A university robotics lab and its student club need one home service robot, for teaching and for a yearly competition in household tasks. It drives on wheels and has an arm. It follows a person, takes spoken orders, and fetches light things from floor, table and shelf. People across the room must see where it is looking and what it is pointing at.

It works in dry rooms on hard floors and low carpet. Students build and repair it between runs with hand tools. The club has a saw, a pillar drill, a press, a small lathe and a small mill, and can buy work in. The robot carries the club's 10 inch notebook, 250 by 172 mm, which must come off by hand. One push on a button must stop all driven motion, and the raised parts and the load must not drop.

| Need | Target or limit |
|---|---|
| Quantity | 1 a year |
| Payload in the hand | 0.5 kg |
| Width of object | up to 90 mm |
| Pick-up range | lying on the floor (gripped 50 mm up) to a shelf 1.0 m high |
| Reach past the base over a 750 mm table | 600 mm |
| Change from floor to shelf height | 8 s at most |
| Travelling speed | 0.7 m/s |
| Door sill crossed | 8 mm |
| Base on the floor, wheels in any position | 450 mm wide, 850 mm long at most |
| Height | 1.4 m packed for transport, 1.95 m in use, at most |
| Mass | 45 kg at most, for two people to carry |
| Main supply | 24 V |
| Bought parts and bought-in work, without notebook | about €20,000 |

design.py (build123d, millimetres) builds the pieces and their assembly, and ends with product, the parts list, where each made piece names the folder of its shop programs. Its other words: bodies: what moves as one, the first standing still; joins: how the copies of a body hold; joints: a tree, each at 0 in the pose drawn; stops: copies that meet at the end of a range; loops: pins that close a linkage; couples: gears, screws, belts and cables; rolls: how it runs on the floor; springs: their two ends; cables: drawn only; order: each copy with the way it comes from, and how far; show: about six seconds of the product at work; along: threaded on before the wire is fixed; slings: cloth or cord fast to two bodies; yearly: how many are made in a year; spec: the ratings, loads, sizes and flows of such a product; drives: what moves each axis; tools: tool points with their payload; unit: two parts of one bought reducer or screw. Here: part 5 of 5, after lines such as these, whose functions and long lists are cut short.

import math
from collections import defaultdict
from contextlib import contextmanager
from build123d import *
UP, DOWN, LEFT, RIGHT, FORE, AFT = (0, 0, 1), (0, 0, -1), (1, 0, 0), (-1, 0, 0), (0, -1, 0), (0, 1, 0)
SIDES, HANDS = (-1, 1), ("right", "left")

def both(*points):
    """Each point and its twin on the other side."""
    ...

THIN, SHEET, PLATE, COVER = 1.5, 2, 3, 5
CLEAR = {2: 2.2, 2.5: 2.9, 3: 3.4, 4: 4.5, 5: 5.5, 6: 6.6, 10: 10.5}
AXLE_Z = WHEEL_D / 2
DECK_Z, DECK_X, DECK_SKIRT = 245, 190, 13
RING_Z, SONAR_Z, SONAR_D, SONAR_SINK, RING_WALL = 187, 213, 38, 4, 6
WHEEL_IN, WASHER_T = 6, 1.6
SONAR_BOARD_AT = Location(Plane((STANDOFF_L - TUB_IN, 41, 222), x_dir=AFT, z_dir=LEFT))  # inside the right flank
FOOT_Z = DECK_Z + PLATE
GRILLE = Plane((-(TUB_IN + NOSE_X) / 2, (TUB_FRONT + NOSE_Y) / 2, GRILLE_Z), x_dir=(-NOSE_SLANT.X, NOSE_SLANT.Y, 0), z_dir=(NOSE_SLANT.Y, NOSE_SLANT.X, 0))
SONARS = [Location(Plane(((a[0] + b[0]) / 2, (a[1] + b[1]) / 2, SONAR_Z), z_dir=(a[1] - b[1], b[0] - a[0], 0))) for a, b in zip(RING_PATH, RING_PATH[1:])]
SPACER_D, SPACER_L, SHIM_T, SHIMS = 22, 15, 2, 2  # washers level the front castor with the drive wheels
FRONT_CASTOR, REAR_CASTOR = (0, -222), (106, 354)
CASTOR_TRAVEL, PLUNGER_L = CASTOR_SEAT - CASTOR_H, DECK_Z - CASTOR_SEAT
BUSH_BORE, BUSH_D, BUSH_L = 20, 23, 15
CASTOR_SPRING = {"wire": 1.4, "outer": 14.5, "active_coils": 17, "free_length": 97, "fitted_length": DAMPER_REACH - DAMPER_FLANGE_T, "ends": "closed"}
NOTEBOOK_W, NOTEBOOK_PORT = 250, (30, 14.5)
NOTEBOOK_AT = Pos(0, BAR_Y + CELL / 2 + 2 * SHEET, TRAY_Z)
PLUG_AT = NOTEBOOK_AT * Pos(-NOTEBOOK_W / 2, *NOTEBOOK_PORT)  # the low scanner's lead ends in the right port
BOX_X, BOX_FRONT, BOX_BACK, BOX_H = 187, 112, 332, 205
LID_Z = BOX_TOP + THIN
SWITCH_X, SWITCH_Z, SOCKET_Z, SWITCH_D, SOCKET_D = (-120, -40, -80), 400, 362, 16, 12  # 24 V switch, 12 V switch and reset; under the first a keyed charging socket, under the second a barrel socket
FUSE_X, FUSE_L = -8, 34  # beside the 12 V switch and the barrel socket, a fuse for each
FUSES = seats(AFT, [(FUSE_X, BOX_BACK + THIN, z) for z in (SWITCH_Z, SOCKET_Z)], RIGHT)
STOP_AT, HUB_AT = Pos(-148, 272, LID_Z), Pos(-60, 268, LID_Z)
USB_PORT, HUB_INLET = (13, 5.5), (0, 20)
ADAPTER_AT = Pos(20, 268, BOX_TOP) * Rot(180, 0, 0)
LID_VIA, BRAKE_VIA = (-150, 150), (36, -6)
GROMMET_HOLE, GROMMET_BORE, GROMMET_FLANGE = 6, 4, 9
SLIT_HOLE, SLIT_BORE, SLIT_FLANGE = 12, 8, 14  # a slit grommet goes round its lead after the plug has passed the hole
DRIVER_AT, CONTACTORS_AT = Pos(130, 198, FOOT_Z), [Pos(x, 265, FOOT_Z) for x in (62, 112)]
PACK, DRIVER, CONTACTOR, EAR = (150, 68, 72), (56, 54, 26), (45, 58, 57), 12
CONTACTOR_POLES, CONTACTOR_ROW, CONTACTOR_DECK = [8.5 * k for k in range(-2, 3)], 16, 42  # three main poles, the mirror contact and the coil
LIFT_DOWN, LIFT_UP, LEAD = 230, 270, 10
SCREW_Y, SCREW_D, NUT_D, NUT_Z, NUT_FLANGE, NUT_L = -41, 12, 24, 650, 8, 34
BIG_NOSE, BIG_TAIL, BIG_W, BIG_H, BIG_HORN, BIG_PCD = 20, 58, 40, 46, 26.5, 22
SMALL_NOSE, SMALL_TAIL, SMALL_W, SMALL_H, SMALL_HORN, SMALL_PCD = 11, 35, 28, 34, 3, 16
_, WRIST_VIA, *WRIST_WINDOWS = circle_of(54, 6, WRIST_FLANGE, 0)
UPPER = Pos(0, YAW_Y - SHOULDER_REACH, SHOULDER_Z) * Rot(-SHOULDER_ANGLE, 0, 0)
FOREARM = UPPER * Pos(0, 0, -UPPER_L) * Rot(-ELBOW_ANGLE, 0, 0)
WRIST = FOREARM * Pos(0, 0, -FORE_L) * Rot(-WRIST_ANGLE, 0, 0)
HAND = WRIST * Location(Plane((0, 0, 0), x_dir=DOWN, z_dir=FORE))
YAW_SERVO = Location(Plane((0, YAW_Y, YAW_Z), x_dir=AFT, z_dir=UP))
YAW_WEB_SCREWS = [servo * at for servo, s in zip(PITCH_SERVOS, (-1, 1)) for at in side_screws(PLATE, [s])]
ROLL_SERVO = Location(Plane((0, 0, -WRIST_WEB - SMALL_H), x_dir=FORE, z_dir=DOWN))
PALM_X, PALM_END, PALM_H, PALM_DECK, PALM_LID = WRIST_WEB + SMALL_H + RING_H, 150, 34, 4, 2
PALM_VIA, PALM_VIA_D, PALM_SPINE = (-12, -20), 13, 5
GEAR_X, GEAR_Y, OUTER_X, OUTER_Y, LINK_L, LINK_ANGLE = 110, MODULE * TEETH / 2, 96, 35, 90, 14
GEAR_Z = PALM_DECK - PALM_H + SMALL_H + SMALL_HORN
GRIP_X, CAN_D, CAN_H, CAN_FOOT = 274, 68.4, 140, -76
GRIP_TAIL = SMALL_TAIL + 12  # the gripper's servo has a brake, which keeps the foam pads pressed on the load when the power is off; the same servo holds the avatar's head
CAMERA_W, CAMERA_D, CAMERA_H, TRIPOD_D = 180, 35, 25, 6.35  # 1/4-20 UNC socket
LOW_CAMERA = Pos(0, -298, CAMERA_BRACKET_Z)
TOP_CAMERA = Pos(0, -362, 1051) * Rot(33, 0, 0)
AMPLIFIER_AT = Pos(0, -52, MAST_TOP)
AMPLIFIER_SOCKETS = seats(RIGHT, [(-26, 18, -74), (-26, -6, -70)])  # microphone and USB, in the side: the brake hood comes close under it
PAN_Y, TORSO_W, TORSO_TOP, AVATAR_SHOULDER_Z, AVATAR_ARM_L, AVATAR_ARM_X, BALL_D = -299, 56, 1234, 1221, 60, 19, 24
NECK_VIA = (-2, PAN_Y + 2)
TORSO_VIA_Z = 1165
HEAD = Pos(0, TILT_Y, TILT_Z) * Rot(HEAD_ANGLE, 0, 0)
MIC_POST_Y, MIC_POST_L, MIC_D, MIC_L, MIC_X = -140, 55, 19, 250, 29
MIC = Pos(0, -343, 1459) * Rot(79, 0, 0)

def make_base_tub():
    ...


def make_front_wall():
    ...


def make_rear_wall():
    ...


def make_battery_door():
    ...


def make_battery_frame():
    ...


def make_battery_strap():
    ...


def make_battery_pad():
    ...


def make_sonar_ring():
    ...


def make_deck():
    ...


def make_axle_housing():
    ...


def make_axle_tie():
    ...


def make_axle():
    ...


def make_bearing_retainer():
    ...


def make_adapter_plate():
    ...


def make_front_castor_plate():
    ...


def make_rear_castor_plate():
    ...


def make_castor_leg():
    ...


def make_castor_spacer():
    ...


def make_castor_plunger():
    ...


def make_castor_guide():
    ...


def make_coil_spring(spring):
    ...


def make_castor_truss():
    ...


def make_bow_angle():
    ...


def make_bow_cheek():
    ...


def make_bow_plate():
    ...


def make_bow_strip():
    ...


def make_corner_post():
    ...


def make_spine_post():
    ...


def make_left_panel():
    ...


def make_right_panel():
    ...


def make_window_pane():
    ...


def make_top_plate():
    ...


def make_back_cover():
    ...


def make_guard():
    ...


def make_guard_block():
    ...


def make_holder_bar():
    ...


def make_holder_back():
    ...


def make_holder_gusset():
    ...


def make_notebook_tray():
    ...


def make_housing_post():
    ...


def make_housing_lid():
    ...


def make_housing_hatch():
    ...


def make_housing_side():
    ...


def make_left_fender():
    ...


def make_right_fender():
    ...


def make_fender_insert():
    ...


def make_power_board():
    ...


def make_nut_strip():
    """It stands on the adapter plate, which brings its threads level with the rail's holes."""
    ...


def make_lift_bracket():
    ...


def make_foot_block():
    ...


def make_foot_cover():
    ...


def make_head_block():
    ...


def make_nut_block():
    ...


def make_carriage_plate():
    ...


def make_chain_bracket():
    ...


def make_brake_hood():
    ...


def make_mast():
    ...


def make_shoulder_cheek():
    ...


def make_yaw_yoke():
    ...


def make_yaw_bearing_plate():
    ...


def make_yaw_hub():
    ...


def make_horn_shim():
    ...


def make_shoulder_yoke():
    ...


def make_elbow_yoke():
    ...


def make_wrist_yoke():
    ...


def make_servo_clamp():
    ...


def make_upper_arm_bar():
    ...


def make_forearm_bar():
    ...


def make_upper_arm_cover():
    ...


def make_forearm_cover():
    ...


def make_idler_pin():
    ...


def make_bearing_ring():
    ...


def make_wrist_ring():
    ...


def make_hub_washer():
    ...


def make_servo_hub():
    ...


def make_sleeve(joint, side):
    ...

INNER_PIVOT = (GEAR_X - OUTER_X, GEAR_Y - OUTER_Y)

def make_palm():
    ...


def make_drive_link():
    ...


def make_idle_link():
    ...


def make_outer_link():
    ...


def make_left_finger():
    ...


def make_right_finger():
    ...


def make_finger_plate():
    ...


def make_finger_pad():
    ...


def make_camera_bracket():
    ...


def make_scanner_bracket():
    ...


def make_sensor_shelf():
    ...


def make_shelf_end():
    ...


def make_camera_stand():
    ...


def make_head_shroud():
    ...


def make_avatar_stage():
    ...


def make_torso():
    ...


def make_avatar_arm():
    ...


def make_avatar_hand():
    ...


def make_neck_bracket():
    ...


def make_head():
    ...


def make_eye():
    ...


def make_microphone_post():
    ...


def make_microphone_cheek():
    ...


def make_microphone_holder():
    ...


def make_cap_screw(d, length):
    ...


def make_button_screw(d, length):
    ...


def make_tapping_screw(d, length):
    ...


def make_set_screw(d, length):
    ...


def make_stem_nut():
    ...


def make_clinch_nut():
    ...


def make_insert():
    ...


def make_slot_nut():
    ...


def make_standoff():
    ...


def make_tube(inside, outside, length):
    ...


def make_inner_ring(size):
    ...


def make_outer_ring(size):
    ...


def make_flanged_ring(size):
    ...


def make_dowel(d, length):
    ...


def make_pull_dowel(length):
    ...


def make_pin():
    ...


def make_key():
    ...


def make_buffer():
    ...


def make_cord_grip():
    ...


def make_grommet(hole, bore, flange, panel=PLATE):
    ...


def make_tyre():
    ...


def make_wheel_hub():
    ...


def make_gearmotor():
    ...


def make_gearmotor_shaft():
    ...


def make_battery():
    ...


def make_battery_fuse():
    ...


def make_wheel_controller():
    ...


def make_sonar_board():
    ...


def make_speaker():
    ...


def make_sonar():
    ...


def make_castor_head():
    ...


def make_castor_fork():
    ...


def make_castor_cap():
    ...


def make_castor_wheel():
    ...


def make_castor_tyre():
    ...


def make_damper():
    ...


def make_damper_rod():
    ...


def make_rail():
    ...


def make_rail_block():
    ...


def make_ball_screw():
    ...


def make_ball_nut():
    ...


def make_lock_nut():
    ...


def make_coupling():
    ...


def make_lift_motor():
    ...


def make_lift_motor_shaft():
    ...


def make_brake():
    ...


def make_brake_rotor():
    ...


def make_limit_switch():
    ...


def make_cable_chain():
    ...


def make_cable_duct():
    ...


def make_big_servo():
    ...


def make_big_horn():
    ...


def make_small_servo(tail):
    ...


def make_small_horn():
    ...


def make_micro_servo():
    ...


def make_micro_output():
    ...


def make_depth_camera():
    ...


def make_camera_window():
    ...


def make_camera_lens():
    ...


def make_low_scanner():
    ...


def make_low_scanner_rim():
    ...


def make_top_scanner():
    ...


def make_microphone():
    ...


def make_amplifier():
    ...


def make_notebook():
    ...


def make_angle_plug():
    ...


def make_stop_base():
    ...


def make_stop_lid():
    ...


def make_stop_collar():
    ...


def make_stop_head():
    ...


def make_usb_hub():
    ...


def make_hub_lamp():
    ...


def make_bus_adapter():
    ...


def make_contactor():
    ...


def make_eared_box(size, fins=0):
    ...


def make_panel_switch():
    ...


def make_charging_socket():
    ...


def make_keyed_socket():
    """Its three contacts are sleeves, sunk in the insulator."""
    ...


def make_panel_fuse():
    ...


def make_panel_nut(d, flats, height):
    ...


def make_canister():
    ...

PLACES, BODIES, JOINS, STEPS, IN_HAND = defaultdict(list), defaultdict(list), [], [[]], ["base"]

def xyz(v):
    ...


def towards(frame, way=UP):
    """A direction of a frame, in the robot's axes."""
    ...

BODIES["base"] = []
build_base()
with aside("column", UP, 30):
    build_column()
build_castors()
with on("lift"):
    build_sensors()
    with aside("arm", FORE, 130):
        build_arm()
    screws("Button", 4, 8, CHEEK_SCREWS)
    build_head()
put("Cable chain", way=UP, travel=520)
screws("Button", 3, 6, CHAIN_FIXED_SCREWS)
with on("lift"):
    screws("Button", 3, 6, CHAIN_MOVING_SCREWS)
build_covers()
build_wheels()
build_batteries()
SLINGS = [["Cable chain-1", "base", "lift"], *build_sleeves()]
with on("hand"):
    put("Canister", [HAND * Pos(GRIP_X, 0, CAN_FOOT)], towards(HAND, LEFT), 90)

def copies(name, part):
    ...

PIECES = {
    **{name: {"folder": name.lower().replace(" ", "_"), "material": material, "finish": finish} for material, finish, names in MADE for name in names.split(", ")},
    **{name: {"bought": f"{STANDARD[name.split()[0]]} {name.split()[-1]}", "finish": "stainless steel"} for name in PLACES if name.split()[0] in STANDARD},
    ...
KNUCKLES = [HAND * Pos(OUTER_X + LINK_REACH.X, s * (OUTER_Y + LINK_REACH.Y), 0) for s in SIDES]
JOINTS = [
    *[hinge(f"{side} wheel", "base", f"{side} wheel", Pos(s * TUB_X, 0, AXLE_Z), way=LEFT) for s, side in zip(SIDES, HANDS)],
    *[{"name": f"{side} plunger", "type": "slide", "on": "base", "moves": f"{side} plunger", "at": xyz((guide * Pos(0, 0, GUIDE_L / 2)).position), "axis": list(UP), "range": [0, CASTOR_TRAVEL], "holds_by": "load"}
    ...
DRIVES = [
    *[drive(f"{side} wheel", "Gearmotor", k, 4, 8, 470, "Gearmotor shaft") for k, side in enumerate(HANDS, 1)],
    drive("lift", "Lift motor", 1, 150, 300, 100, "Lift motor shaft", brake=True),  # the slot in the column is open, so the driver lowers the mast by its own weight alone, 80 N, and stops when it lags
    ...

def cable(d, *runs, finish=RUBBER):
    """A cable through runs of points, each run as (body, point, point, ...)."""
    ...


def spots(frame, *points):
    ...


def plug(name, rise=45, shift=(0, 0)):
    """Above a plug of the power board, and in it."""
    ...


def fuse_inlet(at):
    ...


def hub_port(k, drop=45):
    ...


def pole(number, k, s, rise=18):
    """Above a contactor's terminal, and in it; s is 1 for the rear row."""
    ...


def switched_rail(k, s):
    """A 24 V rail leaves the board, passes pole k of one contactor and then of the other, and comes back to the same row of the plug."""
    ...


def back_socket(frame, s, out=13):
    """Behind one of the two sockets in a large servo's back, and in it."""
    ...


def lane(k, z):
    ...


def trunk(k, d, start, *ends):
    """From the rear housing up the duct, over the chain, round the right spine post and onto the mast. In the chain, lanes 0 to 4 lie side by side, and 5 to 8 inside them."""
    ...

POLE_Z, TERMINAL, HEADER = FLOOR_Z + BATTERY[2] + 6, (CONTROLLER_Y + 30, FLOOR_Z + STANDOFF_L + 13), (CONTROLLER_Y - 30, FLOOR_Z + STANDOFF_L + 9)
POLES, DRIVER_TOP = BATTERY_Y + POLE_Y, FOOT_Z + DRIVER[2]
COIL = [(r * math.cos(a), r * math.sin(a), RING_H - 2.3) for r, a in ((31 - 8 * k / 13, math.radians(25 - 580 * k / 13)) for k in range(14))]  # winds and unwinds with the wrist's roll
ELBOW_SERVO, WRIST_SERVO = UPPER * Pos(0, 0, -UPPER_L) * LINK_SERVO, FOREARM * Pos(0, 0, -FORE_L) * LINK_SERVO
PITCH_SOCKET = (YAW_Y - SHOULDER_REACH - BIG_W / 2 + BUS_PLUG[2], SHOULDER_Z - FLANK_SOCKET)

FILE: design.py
# Rails. A lead of 3 mm has cores of 0.25 mm2, one of 4 mm 0.5 mm2, one of 6 mm 1.5 mm2, and one of 8 mm 4 mm2; a single wire of 3.5 mm has 2.5 mm2, and one of 4.5 mm 4 mm2. Currents are peaks.
#   12 V: two lead batteries in parallel, each with a 15 A fuse on its plus blade, feed the wheel controller's motor supply (2 x 10 A, 20 A fuse) through the third pole of each contactor. Ahead of the contactors
#     a 2.5 mm2 wire goes to two 2 A fuses in the hatch, and every thin 12 V lead starts behind one of them: one takes the charge from the base socket; the other feeds, through the 12 V switch,
#     the controller's logic (0.5 A), which reads both encoders, and through it the sonar board, which drives the eight sonars.
#   24 V, 25 A in all: the lithium pack feeds the power board, and charges from the keyed pack socket through a 5 A fuse. On the board only like outlets take the same plug.
#   24 V control, 3 A fuse, through the 24 V switch: the stop circuit, a 12 V module for the low scanner, and the hub. The hub feeds and reads two depth cameras, the top scanner, the microphone's
#     amplifier and the speaker, and links the wheel controller, the lift driver and the servos' bus adapter to the notebook, which runs on its own battery and reads the low scanner by a lead of its own.
#   24 V lift, 15 A fuse, through the first 20 A pole of each contactor on 4 mm2: the lift driver (10 A: motor, encoder, brake, two limit switches).
#   24 V servos, 20 A fuse, through the second 20 A pole of each contactor on 4 mm2 (13.5 A), in branches with their own fuse and lead; the bus's data wire runs in each lead, and each servo has its own driver and encoder:
#     7.5 A: yaw and both pitch servos (6.3 A).   5 A: elbow and wrist (3.8 A).   3 A: wrist roll and gripper (1.5 A).   3 A: avatar pan and head tilt (1.5 A), and a 5 V 2 A module for both pointers (1.6 A at 5 V).
#   The two contactors' poles and mirror contacts lie in series, their coils in parallel. The stop button's two contacts cut both ends of their coils: all thirteen drives lose their power, and the brakes of lift, shoulder, elbow, wrist, gripper and head tilt close.
#     The reset button works only through both mirror contacts, so a welded contactor prevents a restart. It precharges both 24 V rails; the poles close once these stand at 15 V, and the mirror contacts then end the precharge.
CABLES = [
    # base; the batteries' leads are pushed on from the door
    cable(3.5, ("base", (-55, POLES - 6, POLE_Z + 9), (-43, POLES - 26, POLE_Z + 14), (-6, POLES - 26, POLE_Z + 14), (7, POLES - 6, POLE_Z + 9)), finish="red rubber"),
    cable(3.5, ("base", (55, POLES, POLE_Z), (50, POLES - 6, POLE_Z + 22), (22, POLES - 12, POLE_Z + 34), (-5, POLES - 6, POLE_Z + 22), (-10, POLES, POLE_Z))),
    cable(3.5, ("base", (-10, POLES, POLE_Z), (-11, POLES - 14, POLE_Z + 20), (-11, 150, POLE_Z + 10), (-9, 60, POLE_Z + 2), (-6, -30, 140), (-5, *TERMINAL))),
    cable(3.5, ("base", (10, POLES - 6, POLE_Z + 13), (18, 170, POLE_Z + 18), (34, 100, 205), (40, 92, 262), (40, 135, 312), (44, 190, 332), (54, 240, 330), *pole(0, 2, -1)), finish="red rubber"),
    cable(3.5, ("base", *pole(0, 2, 1)[::-1], (74, 287, 328), (100, 287, 328), *pole(1, 2, 1)), finish="red rubber"),
    cable(3.5, ("base", *pole(1, 2, -1)[::-1], (98, 232, 334), (52, 180, 336), (46, 135, 320), (46, 80, 270), (34, 30, 200), (13, -36, 140), (11, *TERMINAL)), finish="red rubber"),
    *[cable(4, ("base", (s * 10, 0, AXLE_Z + 18), (s * 14, -10, 140), (s * 22, -38, 134), (s * 23, *TERMINAL))) for s in SIDES],
    *[cable(1.5, ("base", *spots(at, (0, 0, -SONAR_SINK - 5), (0, 0, -22)), (-84 + 3 * k, -40, 210), *spots(SONAR_BOARD_AT, (7 * k - 24.5 - 6, -9.5, 28), (7 * k - 24.5, -9.5, 9)))) for k, at in enumerate(SONARS[::-1])],
    cable(3, ("base", *spots(SONAR_BOARD_AT, (19, 7.5, 9), (17, 5, 34)), (-66, 10, 185), (-44, -85, 140), (-42, *HEADER))),
    cable(3, ("base", *spots(Location(GRILLE), (0, 0, -20 - THIN), (0, 0, -34)), (-70, -50, 150), (-48, 20, 205), (-46, 62, 255), (-44, 130, 345), (-56, 215, 372), *hub_port(1)[::-1])),
    cable(3, ("base", (0, -187, 262), (0, -165, 262), (14, -138, 262), (34, -100, 263), (66, -72, 264), (68, 0, 264), (40, 70, 275), (-10, 140, 326), (-70, 200, 330), (-106, 242, 322), *plug("scanner"))),
    cable(3, ("base", (-28, *TERMINAL), (-34, -42, 140), (-36, 10, 195), (-38, 60, 250), (-36, 130, 335), (-18, 215, 336), *plug("enable"))),
    cable(3, ("base", (28, *TERMINAL), (32, -42, 140), (26, 10, 200), (20, 70, 250), (2, 140, 345), (-38, 220, 378), *hub_port(3)[::-1])),
    cable(3, ("base", (-17, *TERMINAL), (-20, -42, 142), (-28, 10, 200), (-32, 62, 250), (-30, 130, 352), (-26, 220, 380), (SWITCH_X[1] - 3, 288, 398), (SWITCH_X[1] - 3, BOX_BACK - 24, SWITCH_Z)), finish="red rubber"),
    cable(3, ("base", (-11, *TERMINAL), (-13, -42, 142), (-22, 10, 200), (-26, 62, 250), (-24, 130, 344), (-30, 220, 358), (SWITCH_X[1], 290, SOCKET_Z - 4), (SWITCH_X[1], BOX_BACK - 16, SOCKET_Z - 4))),
    # rear housing
    cable(3.5, ("base", *pole(0, 2, -1, 24)[::-1], (52, 256, 366), (14, 280, 370), *fuse_inlet(FUSES[1])), finish="red rubber"),
    cable(3.5, ("base", *fuse_inlet(FUSES[1])[::-1], (FUSE_X, 281, (SWITCH_Z + SOCKET_Z) / 2), *fuse_inlet(FUSES[0])), finish="red rubber"),
    *[cable(3, ("base", *spots(at, (5, 0, -22), (9, 0, -32), (19, 0, -39)), (x, y - 9, z), (x, y, z)), finish="red rubber")
      for at, (x, y, z) in zip(FUSES, ((SWITCH_X[1] + 3, BOX_BACK - 24, SWITCH_Z), (SWITCH_X[1], BOX_BACK - 16, SOCKET_Z + 4)))],
    cable(8, ("base", (-60, 215, FOOT_Z + PACK[2]), (-70, 224, 358), (-114, 264, 366), *plug("pack", 50)), finish="red rubber"),
    cable(4, ("base", (SWITCH_X[0], BOX_BACK - 14, SOCKET_Z), (SWITCH_X[0] - 4, 292, SOCKET_Z - 2), (-142, 260, 338), *plug("charge")), finish="red rubber"),
    cable(3, ("base", (SWITCH_X[0], BOX_BACK - 24, SWITCH_Z), (SWITCH_X[0] - 2, 282, SWITCH_Z - 4), (-132, 256, 360), *plug("switch"))),
    cable(3, ("base", (SWITCH_X[2], BOX_BACK - 24, SWITCH_Z), (SWITCH_X[2], 287, 392), (-68, 258, 345), *plug("reset"))),
    *switched_rail(0, 1),  # lift
    *switched_rail(1, -1),  # servos
    *[cable(3, ("base", *plug(name)[::-1], (20, 242, 322 + 4 * k), (60, 241, 322 + 4 * k), *pole(0, k, -1))) for name, k in (("mirror", 3), ("coils", 4))],
    *[cable(3, ("base", *pole(0, k, 1)[::-1], (CONTACTORS_AT[0].position.X + CONTACTOR_POLES[k] + 25, 283, 322), *pole(1, k, 1))) for k in (3, 4)],
    cable(3, ("base", *pole(1, 3, -1)[::-1], (110, 245, 334), (80, 244, 346), (20, 249, 344), (-28, 251, 328), *plug("mirror", 35, (3, 0)))),  # the mirror contacts lie in series
    cable(3, ("base", *pole(0, 4, -1, 14)[::-1], (91, 240, 320), (117, 240, 320), *pole(1, 4, -1, 14))),  # the coils lie in parallel
    cable(3, ("base", *pole(0, 4, 1, 12)[::-1], (66, 273, 319), (36, 272, 322), (-4, 260, 318), *plug("coils", 36, (3, 0)))),
    cable(6, ("base", *plug("driver", 35)[::-1], (-50, 322, 318), (60, 316, 322), (140, 296, 326), (148, 236, 314), (148, 216, DRIVER_TOP))),
    cable(3, ("base", *plug("hub")[::-1], (-104, 272, 376), *spots(HUB_AT, (*HUB_INLET, -40), (*HUB_INLET, 9)))),
    cable(5, ("base", *spots(STOP_AT, (-24, 0, 14), (-39, -4, 11), (-42, -26, 5), (-37, -62, 7), (-14, -104, 30)), *[(*LID_VIA, LID_Z + w) for w in (13, 6, -9, -18)], (-146, 165, 405), (-92, 236, 345), *plug("stop")), finish="#c9302c rubber"),
    cable(3, ("base", *spots(HUB_AT, (41, 0, 16), (70, 0, 17)), (70, 258, 490), (140, 228, 600), (166, 208, 705), *spots(NOTEBOOK_AT, *[(NOTEBOOK_W / 2 + u, *NOTEBOOK_PORT) for u in (22, -9)]))),
    cable(3, ("base", *hub_port(9), (40, 262, 385), (128, 226, 330), (136, 212, DRIVER_TOP))),
    cable(3, ("base", *hub_port(4, 30), (-40, 264, 408), (-48, 270, 426), *spots(ADAPTER_AT, (-52, 0, 8.5), (-30, 0, 7.5), (-19, 0, 7.5)))),
    cable(3, ("base", *spots(ADAPTER_AT, (13, 0, 9), (13, 0, 50)), *plug("bus", 70))),
    # lift motor, brake and limit switches; the low scanner's lead hangs down the column's front
    cable(5, ("base", (112, 196, DRIVER_TOP), (106, 192, 318), (74, 180, 342), (44, 156, 338), (30, 120, 325), (10, 40, 300), (0, SCREW_Y + 21, 300))),
    *[cable(3, ("base", (x, 184, DRIVER_TOP), (x - 6, 182, 322), (74, 172, z), (48, 156, z), (44, 120, z - 4), *run)) for x, z, run in (
        (118, 354, [(37, 25, 350), (*BRAKE_VIA, 425), (*BRAKE_VIA, 940), (*BRAKE_VIA, 968), (*BRAKE_VIA, 980), (32, -11, 993), (17, -26, 998)]),
        (124, 350, [(60, 20, 345), (62, -4, 400), (62, -4, 900), (58, -12, 935), (53, -29, 942)]),
        (130, 346, [(60, 30, 300), (56, -5, 275), (53, -29, 270)]))],
    cable(4, ("base", (-14, -187, 270), (-24, -172, 285), (-42, -172, 340), (-43, -182, 436), (-34, -183, 464), (-8, -183, 480), (9, -183, 503), (-8, -183, 530), (-30, -183, 562), (-37, -183, 640), (-42, -176, 700),
              (-52, -150, 722), (-84, -128, 722), (-88, -60, 722), (-88, 40, 722), (-78, 95, 740), (-46, 118, 780), (-40, 146, 806), (-60, 166, 812), (-112, 166, 814), (-127.5, 176, 808),
              *spots(PLUG_AT, (-2.5, -10, 54), (-4, 4, 35)))),
    # over the chain
    trunk(0, 3, hub_port(2, 55), [lane(0, 1200), (-38, -74, 1246), (-41, -62, 1262), *spots(AMPLIFIER_AT * AMPLIFIER_SOCKETS[1], (0, 0, 6), (0, 0, -8))]),
    trunk(1, 3, [*plug("pointers")[::-1], (12, 270, 358)], [lane(1, 1100), (-30, -125, 1140), (-10, -148, 1178), (0, -180, 1180), (8, -205, 1146), (8, -232, 1140), (4, -248, 1162)],
          ("avatar", (3, PAN_Y + 29, TORSO_VIA_Z + 2), (6, PAN_Y + 12, 1182), (14, PAN_Y + 6, AVATAR_SHOULDER_Z - 17))),
    trunk(2, 3, [*plug("avatar")[::-1], (4, 270, 364)], [lane(2, 1060), (-28, -125, 1092), (-10, -200, 1104), (-4, PAN_Y + SMALL_TAIL - 3, 1107)]),
    trunk(3, 3, hub_port(5, 60), [lane(3, 970), (-29, -128, 1024), (-27, -175, 1042), (-24, -290, 1040), (-24, -328, 1062), *spots(TOP_CAMERA, (-24, CAMERA_D / 2, 12))]),
    trunk(4, 3, hub_port(6, 60), [lane(4, 920), (-27, -112, 955), (-18, -135, 962)]),
    trunk(5, 3, hub_port(7, 60), [lane(5, 860), (-29, -140, 900), (-14, -220, 901), *spots(LOW_CAMERA, (-12, CAMERA_D / 2, 10))]),
    # The arm's three leads cross each joint near its axis, under the sleeves.
    trunk(6, 3, [*plug("hand")[::-1], (-6, 270, 370)], [(-28, -124, 790), (-13, -155, 812), (-9, -178, 848), (-9, -202, 868), (-8, -240, 868)], ("shoulder", (-8, -280, 875), (-8, -312, 875), (-11, -336, 854)),
          ("upper arm", *spots(UPPER, (-16, -38, -28), (-15, -26, -62), (-15, -19, -80), (-20, -20, -130), (-30, -21, -165), (-36, -15, -200))),
          ("forearm", *spots(FOREARM, (-36, 4, -14), (-33, 17, -32), (-16, 18, -56), (-14, 16, -80), (-19, 20, -118), (-29, 23, -143), (-36, 13, -178))),
          ("wrist", *spots(WRIST, (-36, -6, -10), (-30, -26, -24), (-18, -39, -33), (-4, -45, -43), (4, -39, -48), (4, -SMALL_TAIL + 3, -48)))),
    trunk(7, 4, [*plug("elbow")[::-1], (-26, 270, 372)], [(-28, -128, 780), (-8, -158, 808), (-3, -178, 848), (-3, -202, 868), (-3, -240, 868)], ("shoulder", (-3, -280, 876), (-3, -312, 876), (-6, -337, 854)),
          ("upper arm", *spots(UPPER, (-11, -41, -28), (-23, -26, -62), (-26, -17, -80), (-28, -15, -125), (-36, -12, -146)), *back_socket(ELBOW_SERVO, 1))),
    trunk(8, 4, [*plug("shoulder")[::-1], (-40, 268, 366)], [(-26, -135, 762), (-12, -185, 776), *back_socket(YAW_SERVO, 1)]),
    cable(4, ("lift", *back_socket(YAW_SERVO, -1)[::-1], (9, -191, 782), (8, -178, 796), (6, -178, 848), (5, -202, 868), (4, -240, 868)),
          ("shoulder", (4, -280, 876), (4, -312, 876), (8, -334, 856), (18, -338, 834), (22, -330, 822), (BIG_H / 2, *PITCH_SOCKET))),
    cable(4, ("shoulder", (BIG_H / 2, *PITCH_SOCKET), (20, -331, 818), (0, -341, 819), (-20, -331, 820), (-BIG_H / 2, *PITCH_SOCKET))),  # crimped into the same plug
    cable(4, ("upper arm", *back_socket(ELBOW_SERVO, -1)[::-1], *spots(UPPER, (-41, 9, -184), (-40, 8, -208))),
          ("forearm", *spots(FOREARM, (-39, 10, -22), (-28, 17, -48), (-24, 15, -66), (-26, 14, -104), (-28, 12, -127), (-35, 10, -137)), *back_socket(WRIST_SERVO, -1, 10))),
    cable(3, ("wrist", *spots(HAND, (48, -5, SMALL_TAIL - 3), (48, -10, 42), (50, -21, 38), (53, -26, 24), (59, -25, 14)), *spots(WRIST * ROLL_SERVO, *[(*WRIST_VIA[:2], w) for w in (-3, 3, 6.5)], (WRIST_VIA[0] + 4, WRIST_VIA[1] - 1, COIL[0][2]), *COIL[:7])),
          ("hand", *spots(WRIST * ROLL_SERVO, *COIL[7:]), *spots(HAND, (PALM_X + 4, *PALM_VIA), (100, -10, -16), (146, -8, -14), (168, 0, -15), (168, GEAR_Y - 3, -15), (GEAR_X + GRIP_TAIL - 3, GEAR_Y, -15)))),
    # head
    cable(4, ("lift", *spots(MIC, (0, 0, -MIC_L), (0, 0, -MIC_L - 14)), (-18, -64, 1385), (-36, -62, 1350), (-39, -56, 1300), (-40, -42, 1276), *spots(AMPLIFIER_AT * AMPLIFIER_SOCKETS[0], (0, 0, 5), (0, 0, -8)))),
    cable(3, ("avatar", (14, PAN_Y + 6, AVATAR_SHOULDER_Z - 17), (0, PAN_Y + 6, 1190), (-14, PAN_Y + 6, AVATAR_SHOULDER_Z - 17))),
    cable(3, ("lift", (4, PAN_Y + SMALL_TAIL - 3, 1107), (4, -250, 1098), (3, -242, 1074), (1, -226, 1072), (0, -216, 1096), (0, -212, 1128), (-6, -204, 1160), (-4, -228, 1178)),
          ("avatar", (-2, PAN_Y + 29, TORSO_VIA_Z - 1), (-3, PAN_Y, 1180), (-3, PAN_Y - 4, 1208), (*NECK_VIA, TORSO_TOP - 6), (*NECK_VIA, TORSO_TOP + 9), (-10, PAN_Y, 1260)),
          ("head", *spots(HEAD, (-22, 0, -8), (-23, 0, 42), (-12, 0, 59), (-2, 0, GRIP_TAIL - 3)))),
    # the drawstring of the elbow's sleeve
    cable(2, ("forearm", (-22, -360, 596), (-25, -347, 595), (-26, -341, 589), (-25, -348, 584), (-22, -361, 590))),
]


if __name__ == "__main__":
    assembly = Compound(children=[
        *copies("Base tub", make_base_tub()),  # Base tub
        *copies("Axle housing", make_axle_housing()),  # Axle housing
        *copies("Gearmotor", make_gearmotor()),  # Gearmotor
        *copies("Gearmotor shaft", make_gearmotor_shaft()),  # Gearmotor shaft
        *copies("Axle", make_axle()),  # Axle
        *copies("Inner ring 6902", make_inner_ring("6902")),  # Inner ring 6902
        *copies("Outer ring 6902", make_outer_ring("6902")),  # Outer ring 6902
        *copies("Key", make_key()),  # Key
        *copies("Bearing retainer", make_bearing_retainer()),  # Bearing retainer
        *copies("Axle tie", make_axle_tie()),  # Axle tie
        *copies("Standoff", make_standoff()),  # Standoff
        *copies("Wheel controller", make_wheel_controller()),  # Wheel controller
        *copies("Sonar board", make_sonar_board()),  # Sonar board
        *copies("Front wall", make_front_wall()),  # Front wall
        *copies("Speaker", make_speaker()),  # Speaker
        *copies("Battery frame", make_battery_frame()),  # Battery frame
        *copies("Battery", make_battery()),  # Battery
        *copies("Battery fuse", make_battery_fuse()),  # Battery fuse
        *copies("Battery strap", make_battery_strap()),  # Battery strap
        *copies("Battery pad", make_battery_pad()),  # Battery pad
        *copies("Rear wall", make_rear_wall()),  # Rear wall
        *copies("Battery door", make_battery_door()),  # Battery door
        *copies("Sonar ring", make_sonar_ring()),  # Sonar ring
        *copies("Sonar", make_sonar()),  # Sonar
        *copies("Deck", make_deck()),  # Deck
        *copies("Adapter plate", make_adapter_plate()),  # Adapter plate
        *copies("Spine post", make_spine_post()),  # Spine post
        *copies("Nut strip", make_nut_strip()),  # Nut strip
        *copies("Rail", make_rail()),  # Rail
        *copies("Limit switch", make_limit_switch()),  # Limit switch
        *copies("Rail block", make_rail_block()),  # Rail block
        *copies("Foot block", make_foot_block()),  # Foot block
        *copies("Ball screw", make_ball_screw()),  # Ball screw
        *copies("Ball nut", make_ball_nut()),  # Ball nut
        *copies("Foot cover", make_foot_cover()),  # Foot cover
        *copies("Inner ring 7000", make_inner_ring("7000")),  # Inner ring 7000
        *copies("Outer ring 7000", make_outer_ring("7000")),  # Outer ring 7000
        *copies("Lock nut", make_lock_nut()),  # Lock nut
        *copies("Coupling", make_coupling()),  # Coupling
        *copies("Lift bracket", make_lift_bracket()),  # Lift bracket
        *copies("Lift motor", make_lift_motor()),  # Lift motor
        *copies("Lift motor shaft", make_lift_motor_shaft()),  # Lift motor shaft
        *copies("Nut block", make_nut_block()),  # Nut block
        *copies("Buffer", make_buffer()),  # Buffer
        *copies("Mast", make_mast()),  # Mast
        *copies("Carriage plate", make_carriage_plate()),  # Carriage plate
        *copies("Chain bracket", make_chain_bracket()),  # Chain bracket
        *copies("Corner post", make_corner_post()),  # Corner post
        *copies("Cable duct", make_cable_duct()),  # Cable duct
        *copies("Housing post", make_housing_post()),  # Housing post
        *copies("Top plate", make_top_plate()),  # Top plate
        *copies("Grommet", make_grommet(GROMMET_HOLE, GROMMET_BORE, GROMMET_FLANGE)),  # Grommet
        *copies("Head block", make_head_block()),  # Head block
        *copies("Inner ring 608", make_inner_ring("608")),  # Inner ring 608
        *copies("Outer ring 608", make_outer_ring("608")),  # Outer ring 608
        *copies("Brake", make_brake()),  # Brake
        *copies("Brake rotor", make_brake_rotor()),  # Brake rotor
        *copies("Brake hood", make_brake_hood()),  # Brake hood
        *copies("Low scanner", make_low_scanner()),  # Low scanner
        *copies("Low scanner rim", make_low_scanner_rim()),  # Low scanner rim
        *copies("Front castor plate", make_front_castor_plate()),  # Front castor plate
        *copies("Castor guide", make_castor_guide()),  # Castor guide
        *copies("Guide bush", make_tube(BUSH_BORE, BUSH_D, BUSH_L)),  # Guide bush
        *copies("Castor plunger", make_castor_plunger()),  # Castor plunger
        *copies("Damper", make_damper()),  # Damper
        *copies("Damper rod", make_damper_rod()),  # Damper rod
        *copies("Damper nut", make_panel_nut(3, 5.5, 2.4)),  # Damper nut
        *copies("Castor spring", make_coil_spring(CASTOR_SPRING)),  # Castor spring
        *copies("Castor leg", make_castor_leg()),  # Castor leg
        *copies("Castor head", make_castor_head()),  # Castor head
        *copies("Castor fork", make_castor_fork()),  # Castor fork
        *copies("Castor cap", make_castor_cap()),  # Castor cap
        *copies("Castor wheel", make_castor_wheel()),  # Castor wheel
        *copies("Castor tyre", make_castor_tyre()),  # Castor tyre
        *copies("Castor spacer", make_castor_spacer()),  # Castor spacer
        *copies("Castor shim", make_tube(CLEAR[10], 20, SHIM_T)),  # Castor shim
        *copies("Stem nut", make_stem_nut()),  # Stem nut
        *copies("Rear castor plate", make_rear_castor_plate()),  # Rear castor plate
        *copies("Castor truss", make_castor_truss()),  # Castor truss
        *copies("Bow angle", make_bow_angle()),  # Bow angle
        *copies("Bow cheek", make_bow_cheek()),  # Bow cheek
        *copies("Bow strip", make_bow_strip()),  # Bow strip
        *copies("Bow plate", make_bow_plate()),  # Bow plate
        *copies("Camera bracket", make_camera_bracket()),  # Camera bracket
        *copies("Depth camera", make_depth_camera()),  # Depth camera
        *copies("Camera window", make_camera_window()),  # Camera window
        *copies("Camera lens", make_camera_lens()),  # Camera lens
        *copies("Scanner bracket", make_scanner_bracket()),  # Scanner bracket
        *copies("Top scanner", make_top_scanner()),  # Top scanner
        *copies("Sensor shelf", make_sensor_shelf()),  # Sensor shelf
        *copies("Shelf end", make_shelf_end()),  # Shelf end
        *copies("Camera stand", make_camera_stand()),  # Camera stand
        *copies("Large servo", make_big_servo()),  # Large servo
        *copies("Large horn", make_big_horn()),  # Large horn
        *copies("Yaw bearing plate", make_yaw_bearing_plate()),  # Yaw bearing plate
        *copies("Yaw hub", make_yaw_hub()),  # Yaw hub
        *copies("Inner ring 6706", make_inner_ring("6706")),  # Inner ring 6706
        *copies("Outer ring 6706", make_outer_ring("6706")),  # Outer ring 6706
        *copies("Shoulder cheek", make_shoulder_cheek()),  # Shoulder cheek
        *copies("Yaw yoke", make_yaw_yoke()),  # Yaw yoke
        *copies("Idler pin", make_idler_pin()),  # Idler pin
        *copies("Inner ring 688", make_inner_ring("688")),  # Inner ring 688
        *copies("Outer ring 688", make_flanged_ring("688")),  # Outer ring 688
        *copies("Shoulder yoke", make_shoulder_yoke()),  # Shoulder yoke
        *copies("Horn shim", make_horn_shim()),  # Horn shim
        *copies("Upper arm bar", make_upper_arm_bar()),  # Upper arm bar
        *copies("Upper arm cover", make_upper_arm_cover()),  # Upper arm cover
        *copies("Servo clamp", make_servo_clamp()),  # Servo clamp
        *copies("Elbow yoke", make_elbow_yoke()),  # Elbow yoke
        *copies("Forearm bar", make_forearm_bar()),  # Forearm bar
        *copies("Forearm cover", make_forearm_cover()),  # Forearm cover
        *copies("Wrist servo", make_big_servo()),  # Wrist servo
        *copies("Wrist horn", make_big_horn()),  # Wrist horn
        *copies("Wrist yoke", make_wrist_yoke()),  # Wrist yoke
        *copies("Small servo", make_small_servo(SMALL_TAIL)),  # Small servo
        *copies("Small horn", make_small_horn()),  # Small horn
        *copies("Wrist ring", make_wrist_ring()),  # Wrist ring
        *copies("Slit grommet", make_grommet(SLIT_HOLE, SLIT_BORE, SLIT_FLANGE)),  # Slit grommet
        *copies("Servo hub", make_servo_hub()),  # Servo hub
        *copies("Inner ring 6804", make_inner_ring("6804")),  # Inner ring 6804
        *copies("Outer ring 6804", make_outer_ring("6804")),  # Outer ring 6804
        *copies("Palm", make_palm()),  # Palm
        *copies("Hub washer", make_hub_washer()),  # Hub washer
        *copies("Grip servo", make_small_servo(GRIP_TAIL)),  # Grip servo
        *copies("Grip horn", make_small_horn()),  # Grip horn
        *copies("Idle link", make_idle_link()),  # Idle link
        *copies("Pin", make_pin()),  # Pin
        *copies("Drive link", make_drive_link()),  # Drive link
        *copies("Right finger", make_right_finger()),  # Right finger
        *copies("Finger plate", make_finger_plate()),  # Finger plate
        *copies("Finger pad", make_finger_pad()),  # Finger pad
        *copies("Outer link", make_outer_link()),  # Outer link
        *copies("Left finger", make_left_finger()),  # Left finger
        *copies("Head shroud", make_head_shroud()),  # Head shroud
        *copies("Amplifier", make_amplifier()),  # Amplifier
        *copies("Microphone post", make_microphone_post()),  # Microphone post
        *copies("Avatar stage", make_avatar_stage()),  # Avatar stage
        *copies("Bearing ring", make_bearing_ring()),  # Bearing ring
        *copies("Torso", make_torso()),  # Torso
        *copies("Micro servo", make_micro_servo()),  # Micro servo
        *copies("Micro output", make_micro_output()),  # Micro output
        *copies("Avatar arm", make_avatar_arm()),  # Avatar arm
        *copies("Avatar hand", make_avatar_hand()),  # Avatar hand
        *copies("Neck bracket", make_neck_bracket()),  # Neck bracket
        *copies("Head", make_head()),  # Head
        *copies("Eye", make_eye()),  # Eye
        *copies("Microphone cheek", make_microphone_cheek()),  # Microphone cheek
        *copies("Microphone holder", make_microphone_holder()),  # Microphone holder
        *copies("Insert", make_insert()),  # Insert
        *copies("Microphone", make_microphone()),  # Microphone
        *copies("Cable chain", make_cable_chain()),  # Cable chain
        *copies("Right panel", make_right_panel()),  # Right panel
        *copies("Window pane", make_window_pane()),  # Window pane
        *copies("Left panel", make_left_panel()),  # Left panel
        *copies("Guard block", make_guard_block()),  # Guard block
        *copies("Guard", make_guard()),  # Guard
        *copies("Battery pack", make_eared_box(PACK)),  # Battery pack
        *copies("Lift driver", make_eared_box(DRIVER, 7)),  # Lift driver
        *copies("Contactor", make_contactor()),  # Contactor
        *copies("Power board", make_power_board()),  # Power board
        *copies("Housing lid", make_housing_lid()),  # Housing lid
        *copies("Cord grip", make_cord_grip()),  # Cord grip
        *copies("Stop base", make_stop_base()),  # Stop base
        *copies("Stop lid", make_stop_lid()),  # Stop lid
        *copies("Stop collar", make_stop_collar()),  # Stop collar
        *copies("Stop head", make_stop_head()),  # Stop head
        *copies("USB hub", make_usb_hub()),  # USB hub
        *copies("Hub lamp", make_hub_lamp()),  # Hub lamp
        *copies("Bus adapter", make_bus_adapter()),  # Bus adapter
        *copies("Housing hatch", make_housing_hatch()),  # Housing hatch
        *copies("Main switch", make_panel_switch()),  # Main switch
        *copies("Reset button", make_panel_switch()),  # Reset button
        *copies("Switch nut", make_panel_nut(SWITCH_D, 19, 3)),  # Switch nut
        *copies("Pack socket", make_keyed_socket()),  # Pack socket
        *copies("Base socket", make_charging_socket()),  # Base socket
        *copies("Panel fuse", make_panel_fuse()),  # Panel fuse
        *copies("Socket nut", make_panel_nut(SOCKET_D, 14, 4.3)),  # Socket nut
        *copies("Right fender", make_right_fender()),  # Right fender
        *copies("Fender insert", make_fender_insert()),  # Fender insert
        *copies("Housing side", make_housing_side()),  # Housing side
        *copies("Left fender", make_left_fender()),  # Left fender
        *copies("Back cover", make_back_cover()),  # Back cover
        *copies("Holder bar", make_holder_bar()),  # Holder bar
        *copies("Holder back", make_holder_back()),  # Holder back
        *copies("Notebook tray", make_notebook_tray()),  # Notebook tray
        *copies("Holder gusset", make_holder_gusset()),  # Holder gusset
        *copies("Notebook", make_notebook()),  # Notebook
        *copies("Angle plug", make_angle_plug()),  # Angle plug
        *copies("Wheel hub", make_wheel_hub()),  # Wheel hub
        *copies("Tyre", make_tyre()),  # Tyre
        *copies("Wheel washer", make_tube(6.4, 18, WASHER_T)),  # Wheel washer
        *copies("Right shoulder sleeve", make_sleeve("shoulder", -1)),  # Right shoulder sleeve
        *copies("Left shoulder sleeve", make_sleeve("shoulder", 1)),  # Left shoulder sleeve
        *copies("Right elbow sleeve", make_sleeve("elbow", -1)),  # Right elbow sleeve
        *copies("Left elbow sleeve", make_sleeve("elbow", 1)),  # Left elbow sleeve
        *copies("Right wrist sleeve", make_sleeve("wrist", -1)),  # Right wrist sleeve
        *copies("Left wrist sleeve", make_sleeve("wrist", 1)),  # Left wrist sleeve
        *copies("Canister", make_canister()),  # Canister
        *copies("Button screw M2.5x6", make_button_screw(2.5, 6)),  # Button screw M2.5x6
        *copies("Button screw M2.5x8", make_button_screw(2.5, 8)),  # Button screw M2.5x8
        *copies("Button screw M3x6", make_button_screw(3, 6)),  # Button screw M3x6
        *copies("Button screw M3x8", make_button_screw(3, 8)),  # Button screw M3x8
        *copies("Button screw M3x10", make_button_screw(3, 10)),  # Button screw M3x10
        *copies("Button screw M3x14", make_button_screw(3, 14)),  # Button screw M3x14
        *copies("Button screw M3x20", make_button_screw(3, 20)),  # Button screw M3x20
        *copies("Button screw M4x6", make_button_screw(4, 6)),  # Button screw M4x6
        *copies("Button screw M4x8", make_button_screw(4, 8)),  # Button screw M4x8
        *copies("Button screw M4x10", make_button_screw(4, 10)),  # Button screw M4x10
        *copies("Button screw M4x12", make_button_screw(4, 12)),  # Button screw M4x12
        *copies("Button screw M4x20", make_button_screw(4, 20)),  # Button screw M4x20
        *copies("Button screw M4x25", make_button_screw(4, 25)),  # Button screw M4x25
        *copies("Button screw M5x10", make_button_screw(5, 10)),  # Button screw M5x10
        *copies("Button screw M5x12", make_button_screw(5, 12)),  # Button screw M5x12
        *copies("Button screw M5x16", make_button_screw(5, 16)),  # Button screw M5x16
        *copies("Button screw M6x12", make_button_screw(6, 12)),  # Button screw M6x12
        *copies("Cap screw M2x5", make_cap_screw(2, 5)),  # Cap screw M2x5
        *copies("Cap screw M2x6", make_cap_screw(2, 6)),  # Cap screw M2x6
        *copies("Cap screw M2x18", make_cap_screw(2, 18)),  # Cap screw M2x18
        *copies("Cap screw M2.5x8", make_cap_screw(2.5, 8)),  # Cap screw M2.5x8
        *copies("Cap screw M2.5x12", make_cap_screw(2.5, 12)),  # Cap screw M2.5x12
        *copies("Cap screw M3x10", make_cap_screw(3, 10)),  # Cap screw M3x10

        *copies("Cap screw M3x30", make_cap_screw(3, 30)),  # Cap screw M3x30
        *copies("Cap screw M4x16", make_cap_screw(4, 16)),  # Cap screw M4x16
        *copies("Cap screw M4x45", make_cap_screw(4, 45)),  # Cap screw M4x45
        *copies("Cap screw M4x55", make_cap_screw(4, 55)),  # Cap screw M4x55
        *copies("Cap screw M5x25", make_cap_screw(5, 25)),  # Cap screw M5x25
        *copies("Clinch nut", make_clinch_nut()),  # Clinch nut
        *copies("Dowel 4x10", make_pull_dowel(10)),  # Dowel 4x10
        *copies("Dowel 4x14", make_pull_dowel(14)),  # Dowel 4x14
        *copies("Dowel 8x14", make_dowel(8, 14)),  # Dowel 8x14
        *copies("Set screw M4x6", make_set_screw(4, 6)),  # Set screw M4x6
        *copies("Set screw M4x10", make_set_screw(4, 10)),  # Set screw M4x10
        *copies("Set screw M5x6", make_set_screw(5, 6)),  # Set screw M5x6
        *copies("Slot nut", make_slot_nut()),  # Slot nut
        *copies("Tapping screw 2.2x6.5", make_tapping_screw(2.2, 6.5)),  # Tapping screw 2.2x6.5
        *copies("Tapping screw 2.9x9.5", make_tapping_screw(2.9, 9.5)),  # Tapping screw 2.9x9.5
        *copies("Tapping screw 2.9x13", make_tapping_screw(2.9, 13)),  # Tapping screw 2.9x13
        *copies("Tripod screw 1/4x10", make_button_screw(TRIPOD_D, 10)),  # Tripod screw 1/4x10
    ])

product = {
    "name": "ASAHI home service robot",
    "yearly": 1,
    "pieces": PIECES,
    "bodies": dict(BODIES),
    "joins": JOINS,
    "joints": JOINTS,
    "stops": [{"joint": "lift", "at": -LIFT_DOWN, "between": ["Mast-1", "Buffer-1"]}, {"joint": "lift", "at": LIFT_UP, "between": ["Carriage plate-1", "Buffer-3"]},
              *[{"joint": f"{side} plunger", "at": at, "between": [f"Castor plunger-{k}", other]} for k, side in enumerate(HANDS, 1) for at, other in ((0, f"Castor guide-{k}"), (CASTOR_TRAVEL, "Adapter plate-1"))]],
    "springs": [{"copy": f"Castor spring-{k}", "from": [f"{side} plunger", [x, y, z - CASTOR_SPRING["fitted_length"]]], "to": ["base", [x, y, z]]}
                for k, (side, (x, y, z)) in enumerate(zip(HANDS, both((*REAR_CASTOR, DECK_Z))), 1)],
    "loops": [{"between": [f"{side} finger", f"{side} inner link"], "at": xyz((at * Pos(INNER_PIVOT[0], s * INNER_PIVOT[1], GEAR_Z)).position), "axis": towards(HAND)}
              for s, side, at in zip(SIDES, HANDS, KNUCKLES)],
    "couples": [{"follows": "lift screw", "drive": "lift", "ratio": -360 / LEAD, "between": ["Ball screw-1", "Ball nut-1"], "unit": True},
                {"follows": "right inner link", "drive": "gripper", "ratio": -1, "between": ["Idle link-1", "Drive link-1"]}],
    "rolls": {"along": list(FORE), "wheels": [[f"{side} wheel", f"Tyre-{k}"] for k, side in enumerate(HANDS, 1)]
              + [[f"{side} castor wheel", f"Castor tyre-{k}"] for k, side in enumerate(HANDS, 2)]},
    "slings": SLINGS,
    "drives": DRIVES,
    "tools": [{"on": "Palm-1", "at": xyz((HAND * Pos(GRIP_X, 0, 0)).position), "payload_kg": 0.5}],
    "cables": CABLES,
    "order": STEPS[0],
    "show": [{"move": {"roll": 250, "front castor swivel": 45, "front castor wheel": -286, "head tilt": -41, "right pointer": -68}, "seconds": 1.5},
             {"move": {"lift": 130, "shoulder pitch": 15, "elbow": 25, "wrist pitch": -32, "avatar pan": -35, "right pointer": 25}, "seconds": 1.5},
             {"move": {"shoulder yaw": -35, "wrist roll": 80, "left pointer": 60}, "seconds": 1.2},
             {"move": {"lift": 20, "shoulder yaw": 0, "shoulder pitch": 25, "elbow": 10, "wrist pitch": -27, "wrist roll": 0, "avatar pan": 0, "head tilt": -10, "left pointer": 0}, "seconds": 1.4},
             {"move": {"gripper": 6, "right pointer": 0}, "seconds": 0.6}],
    "spec": {"grams": 38000, "volts": 24},
}
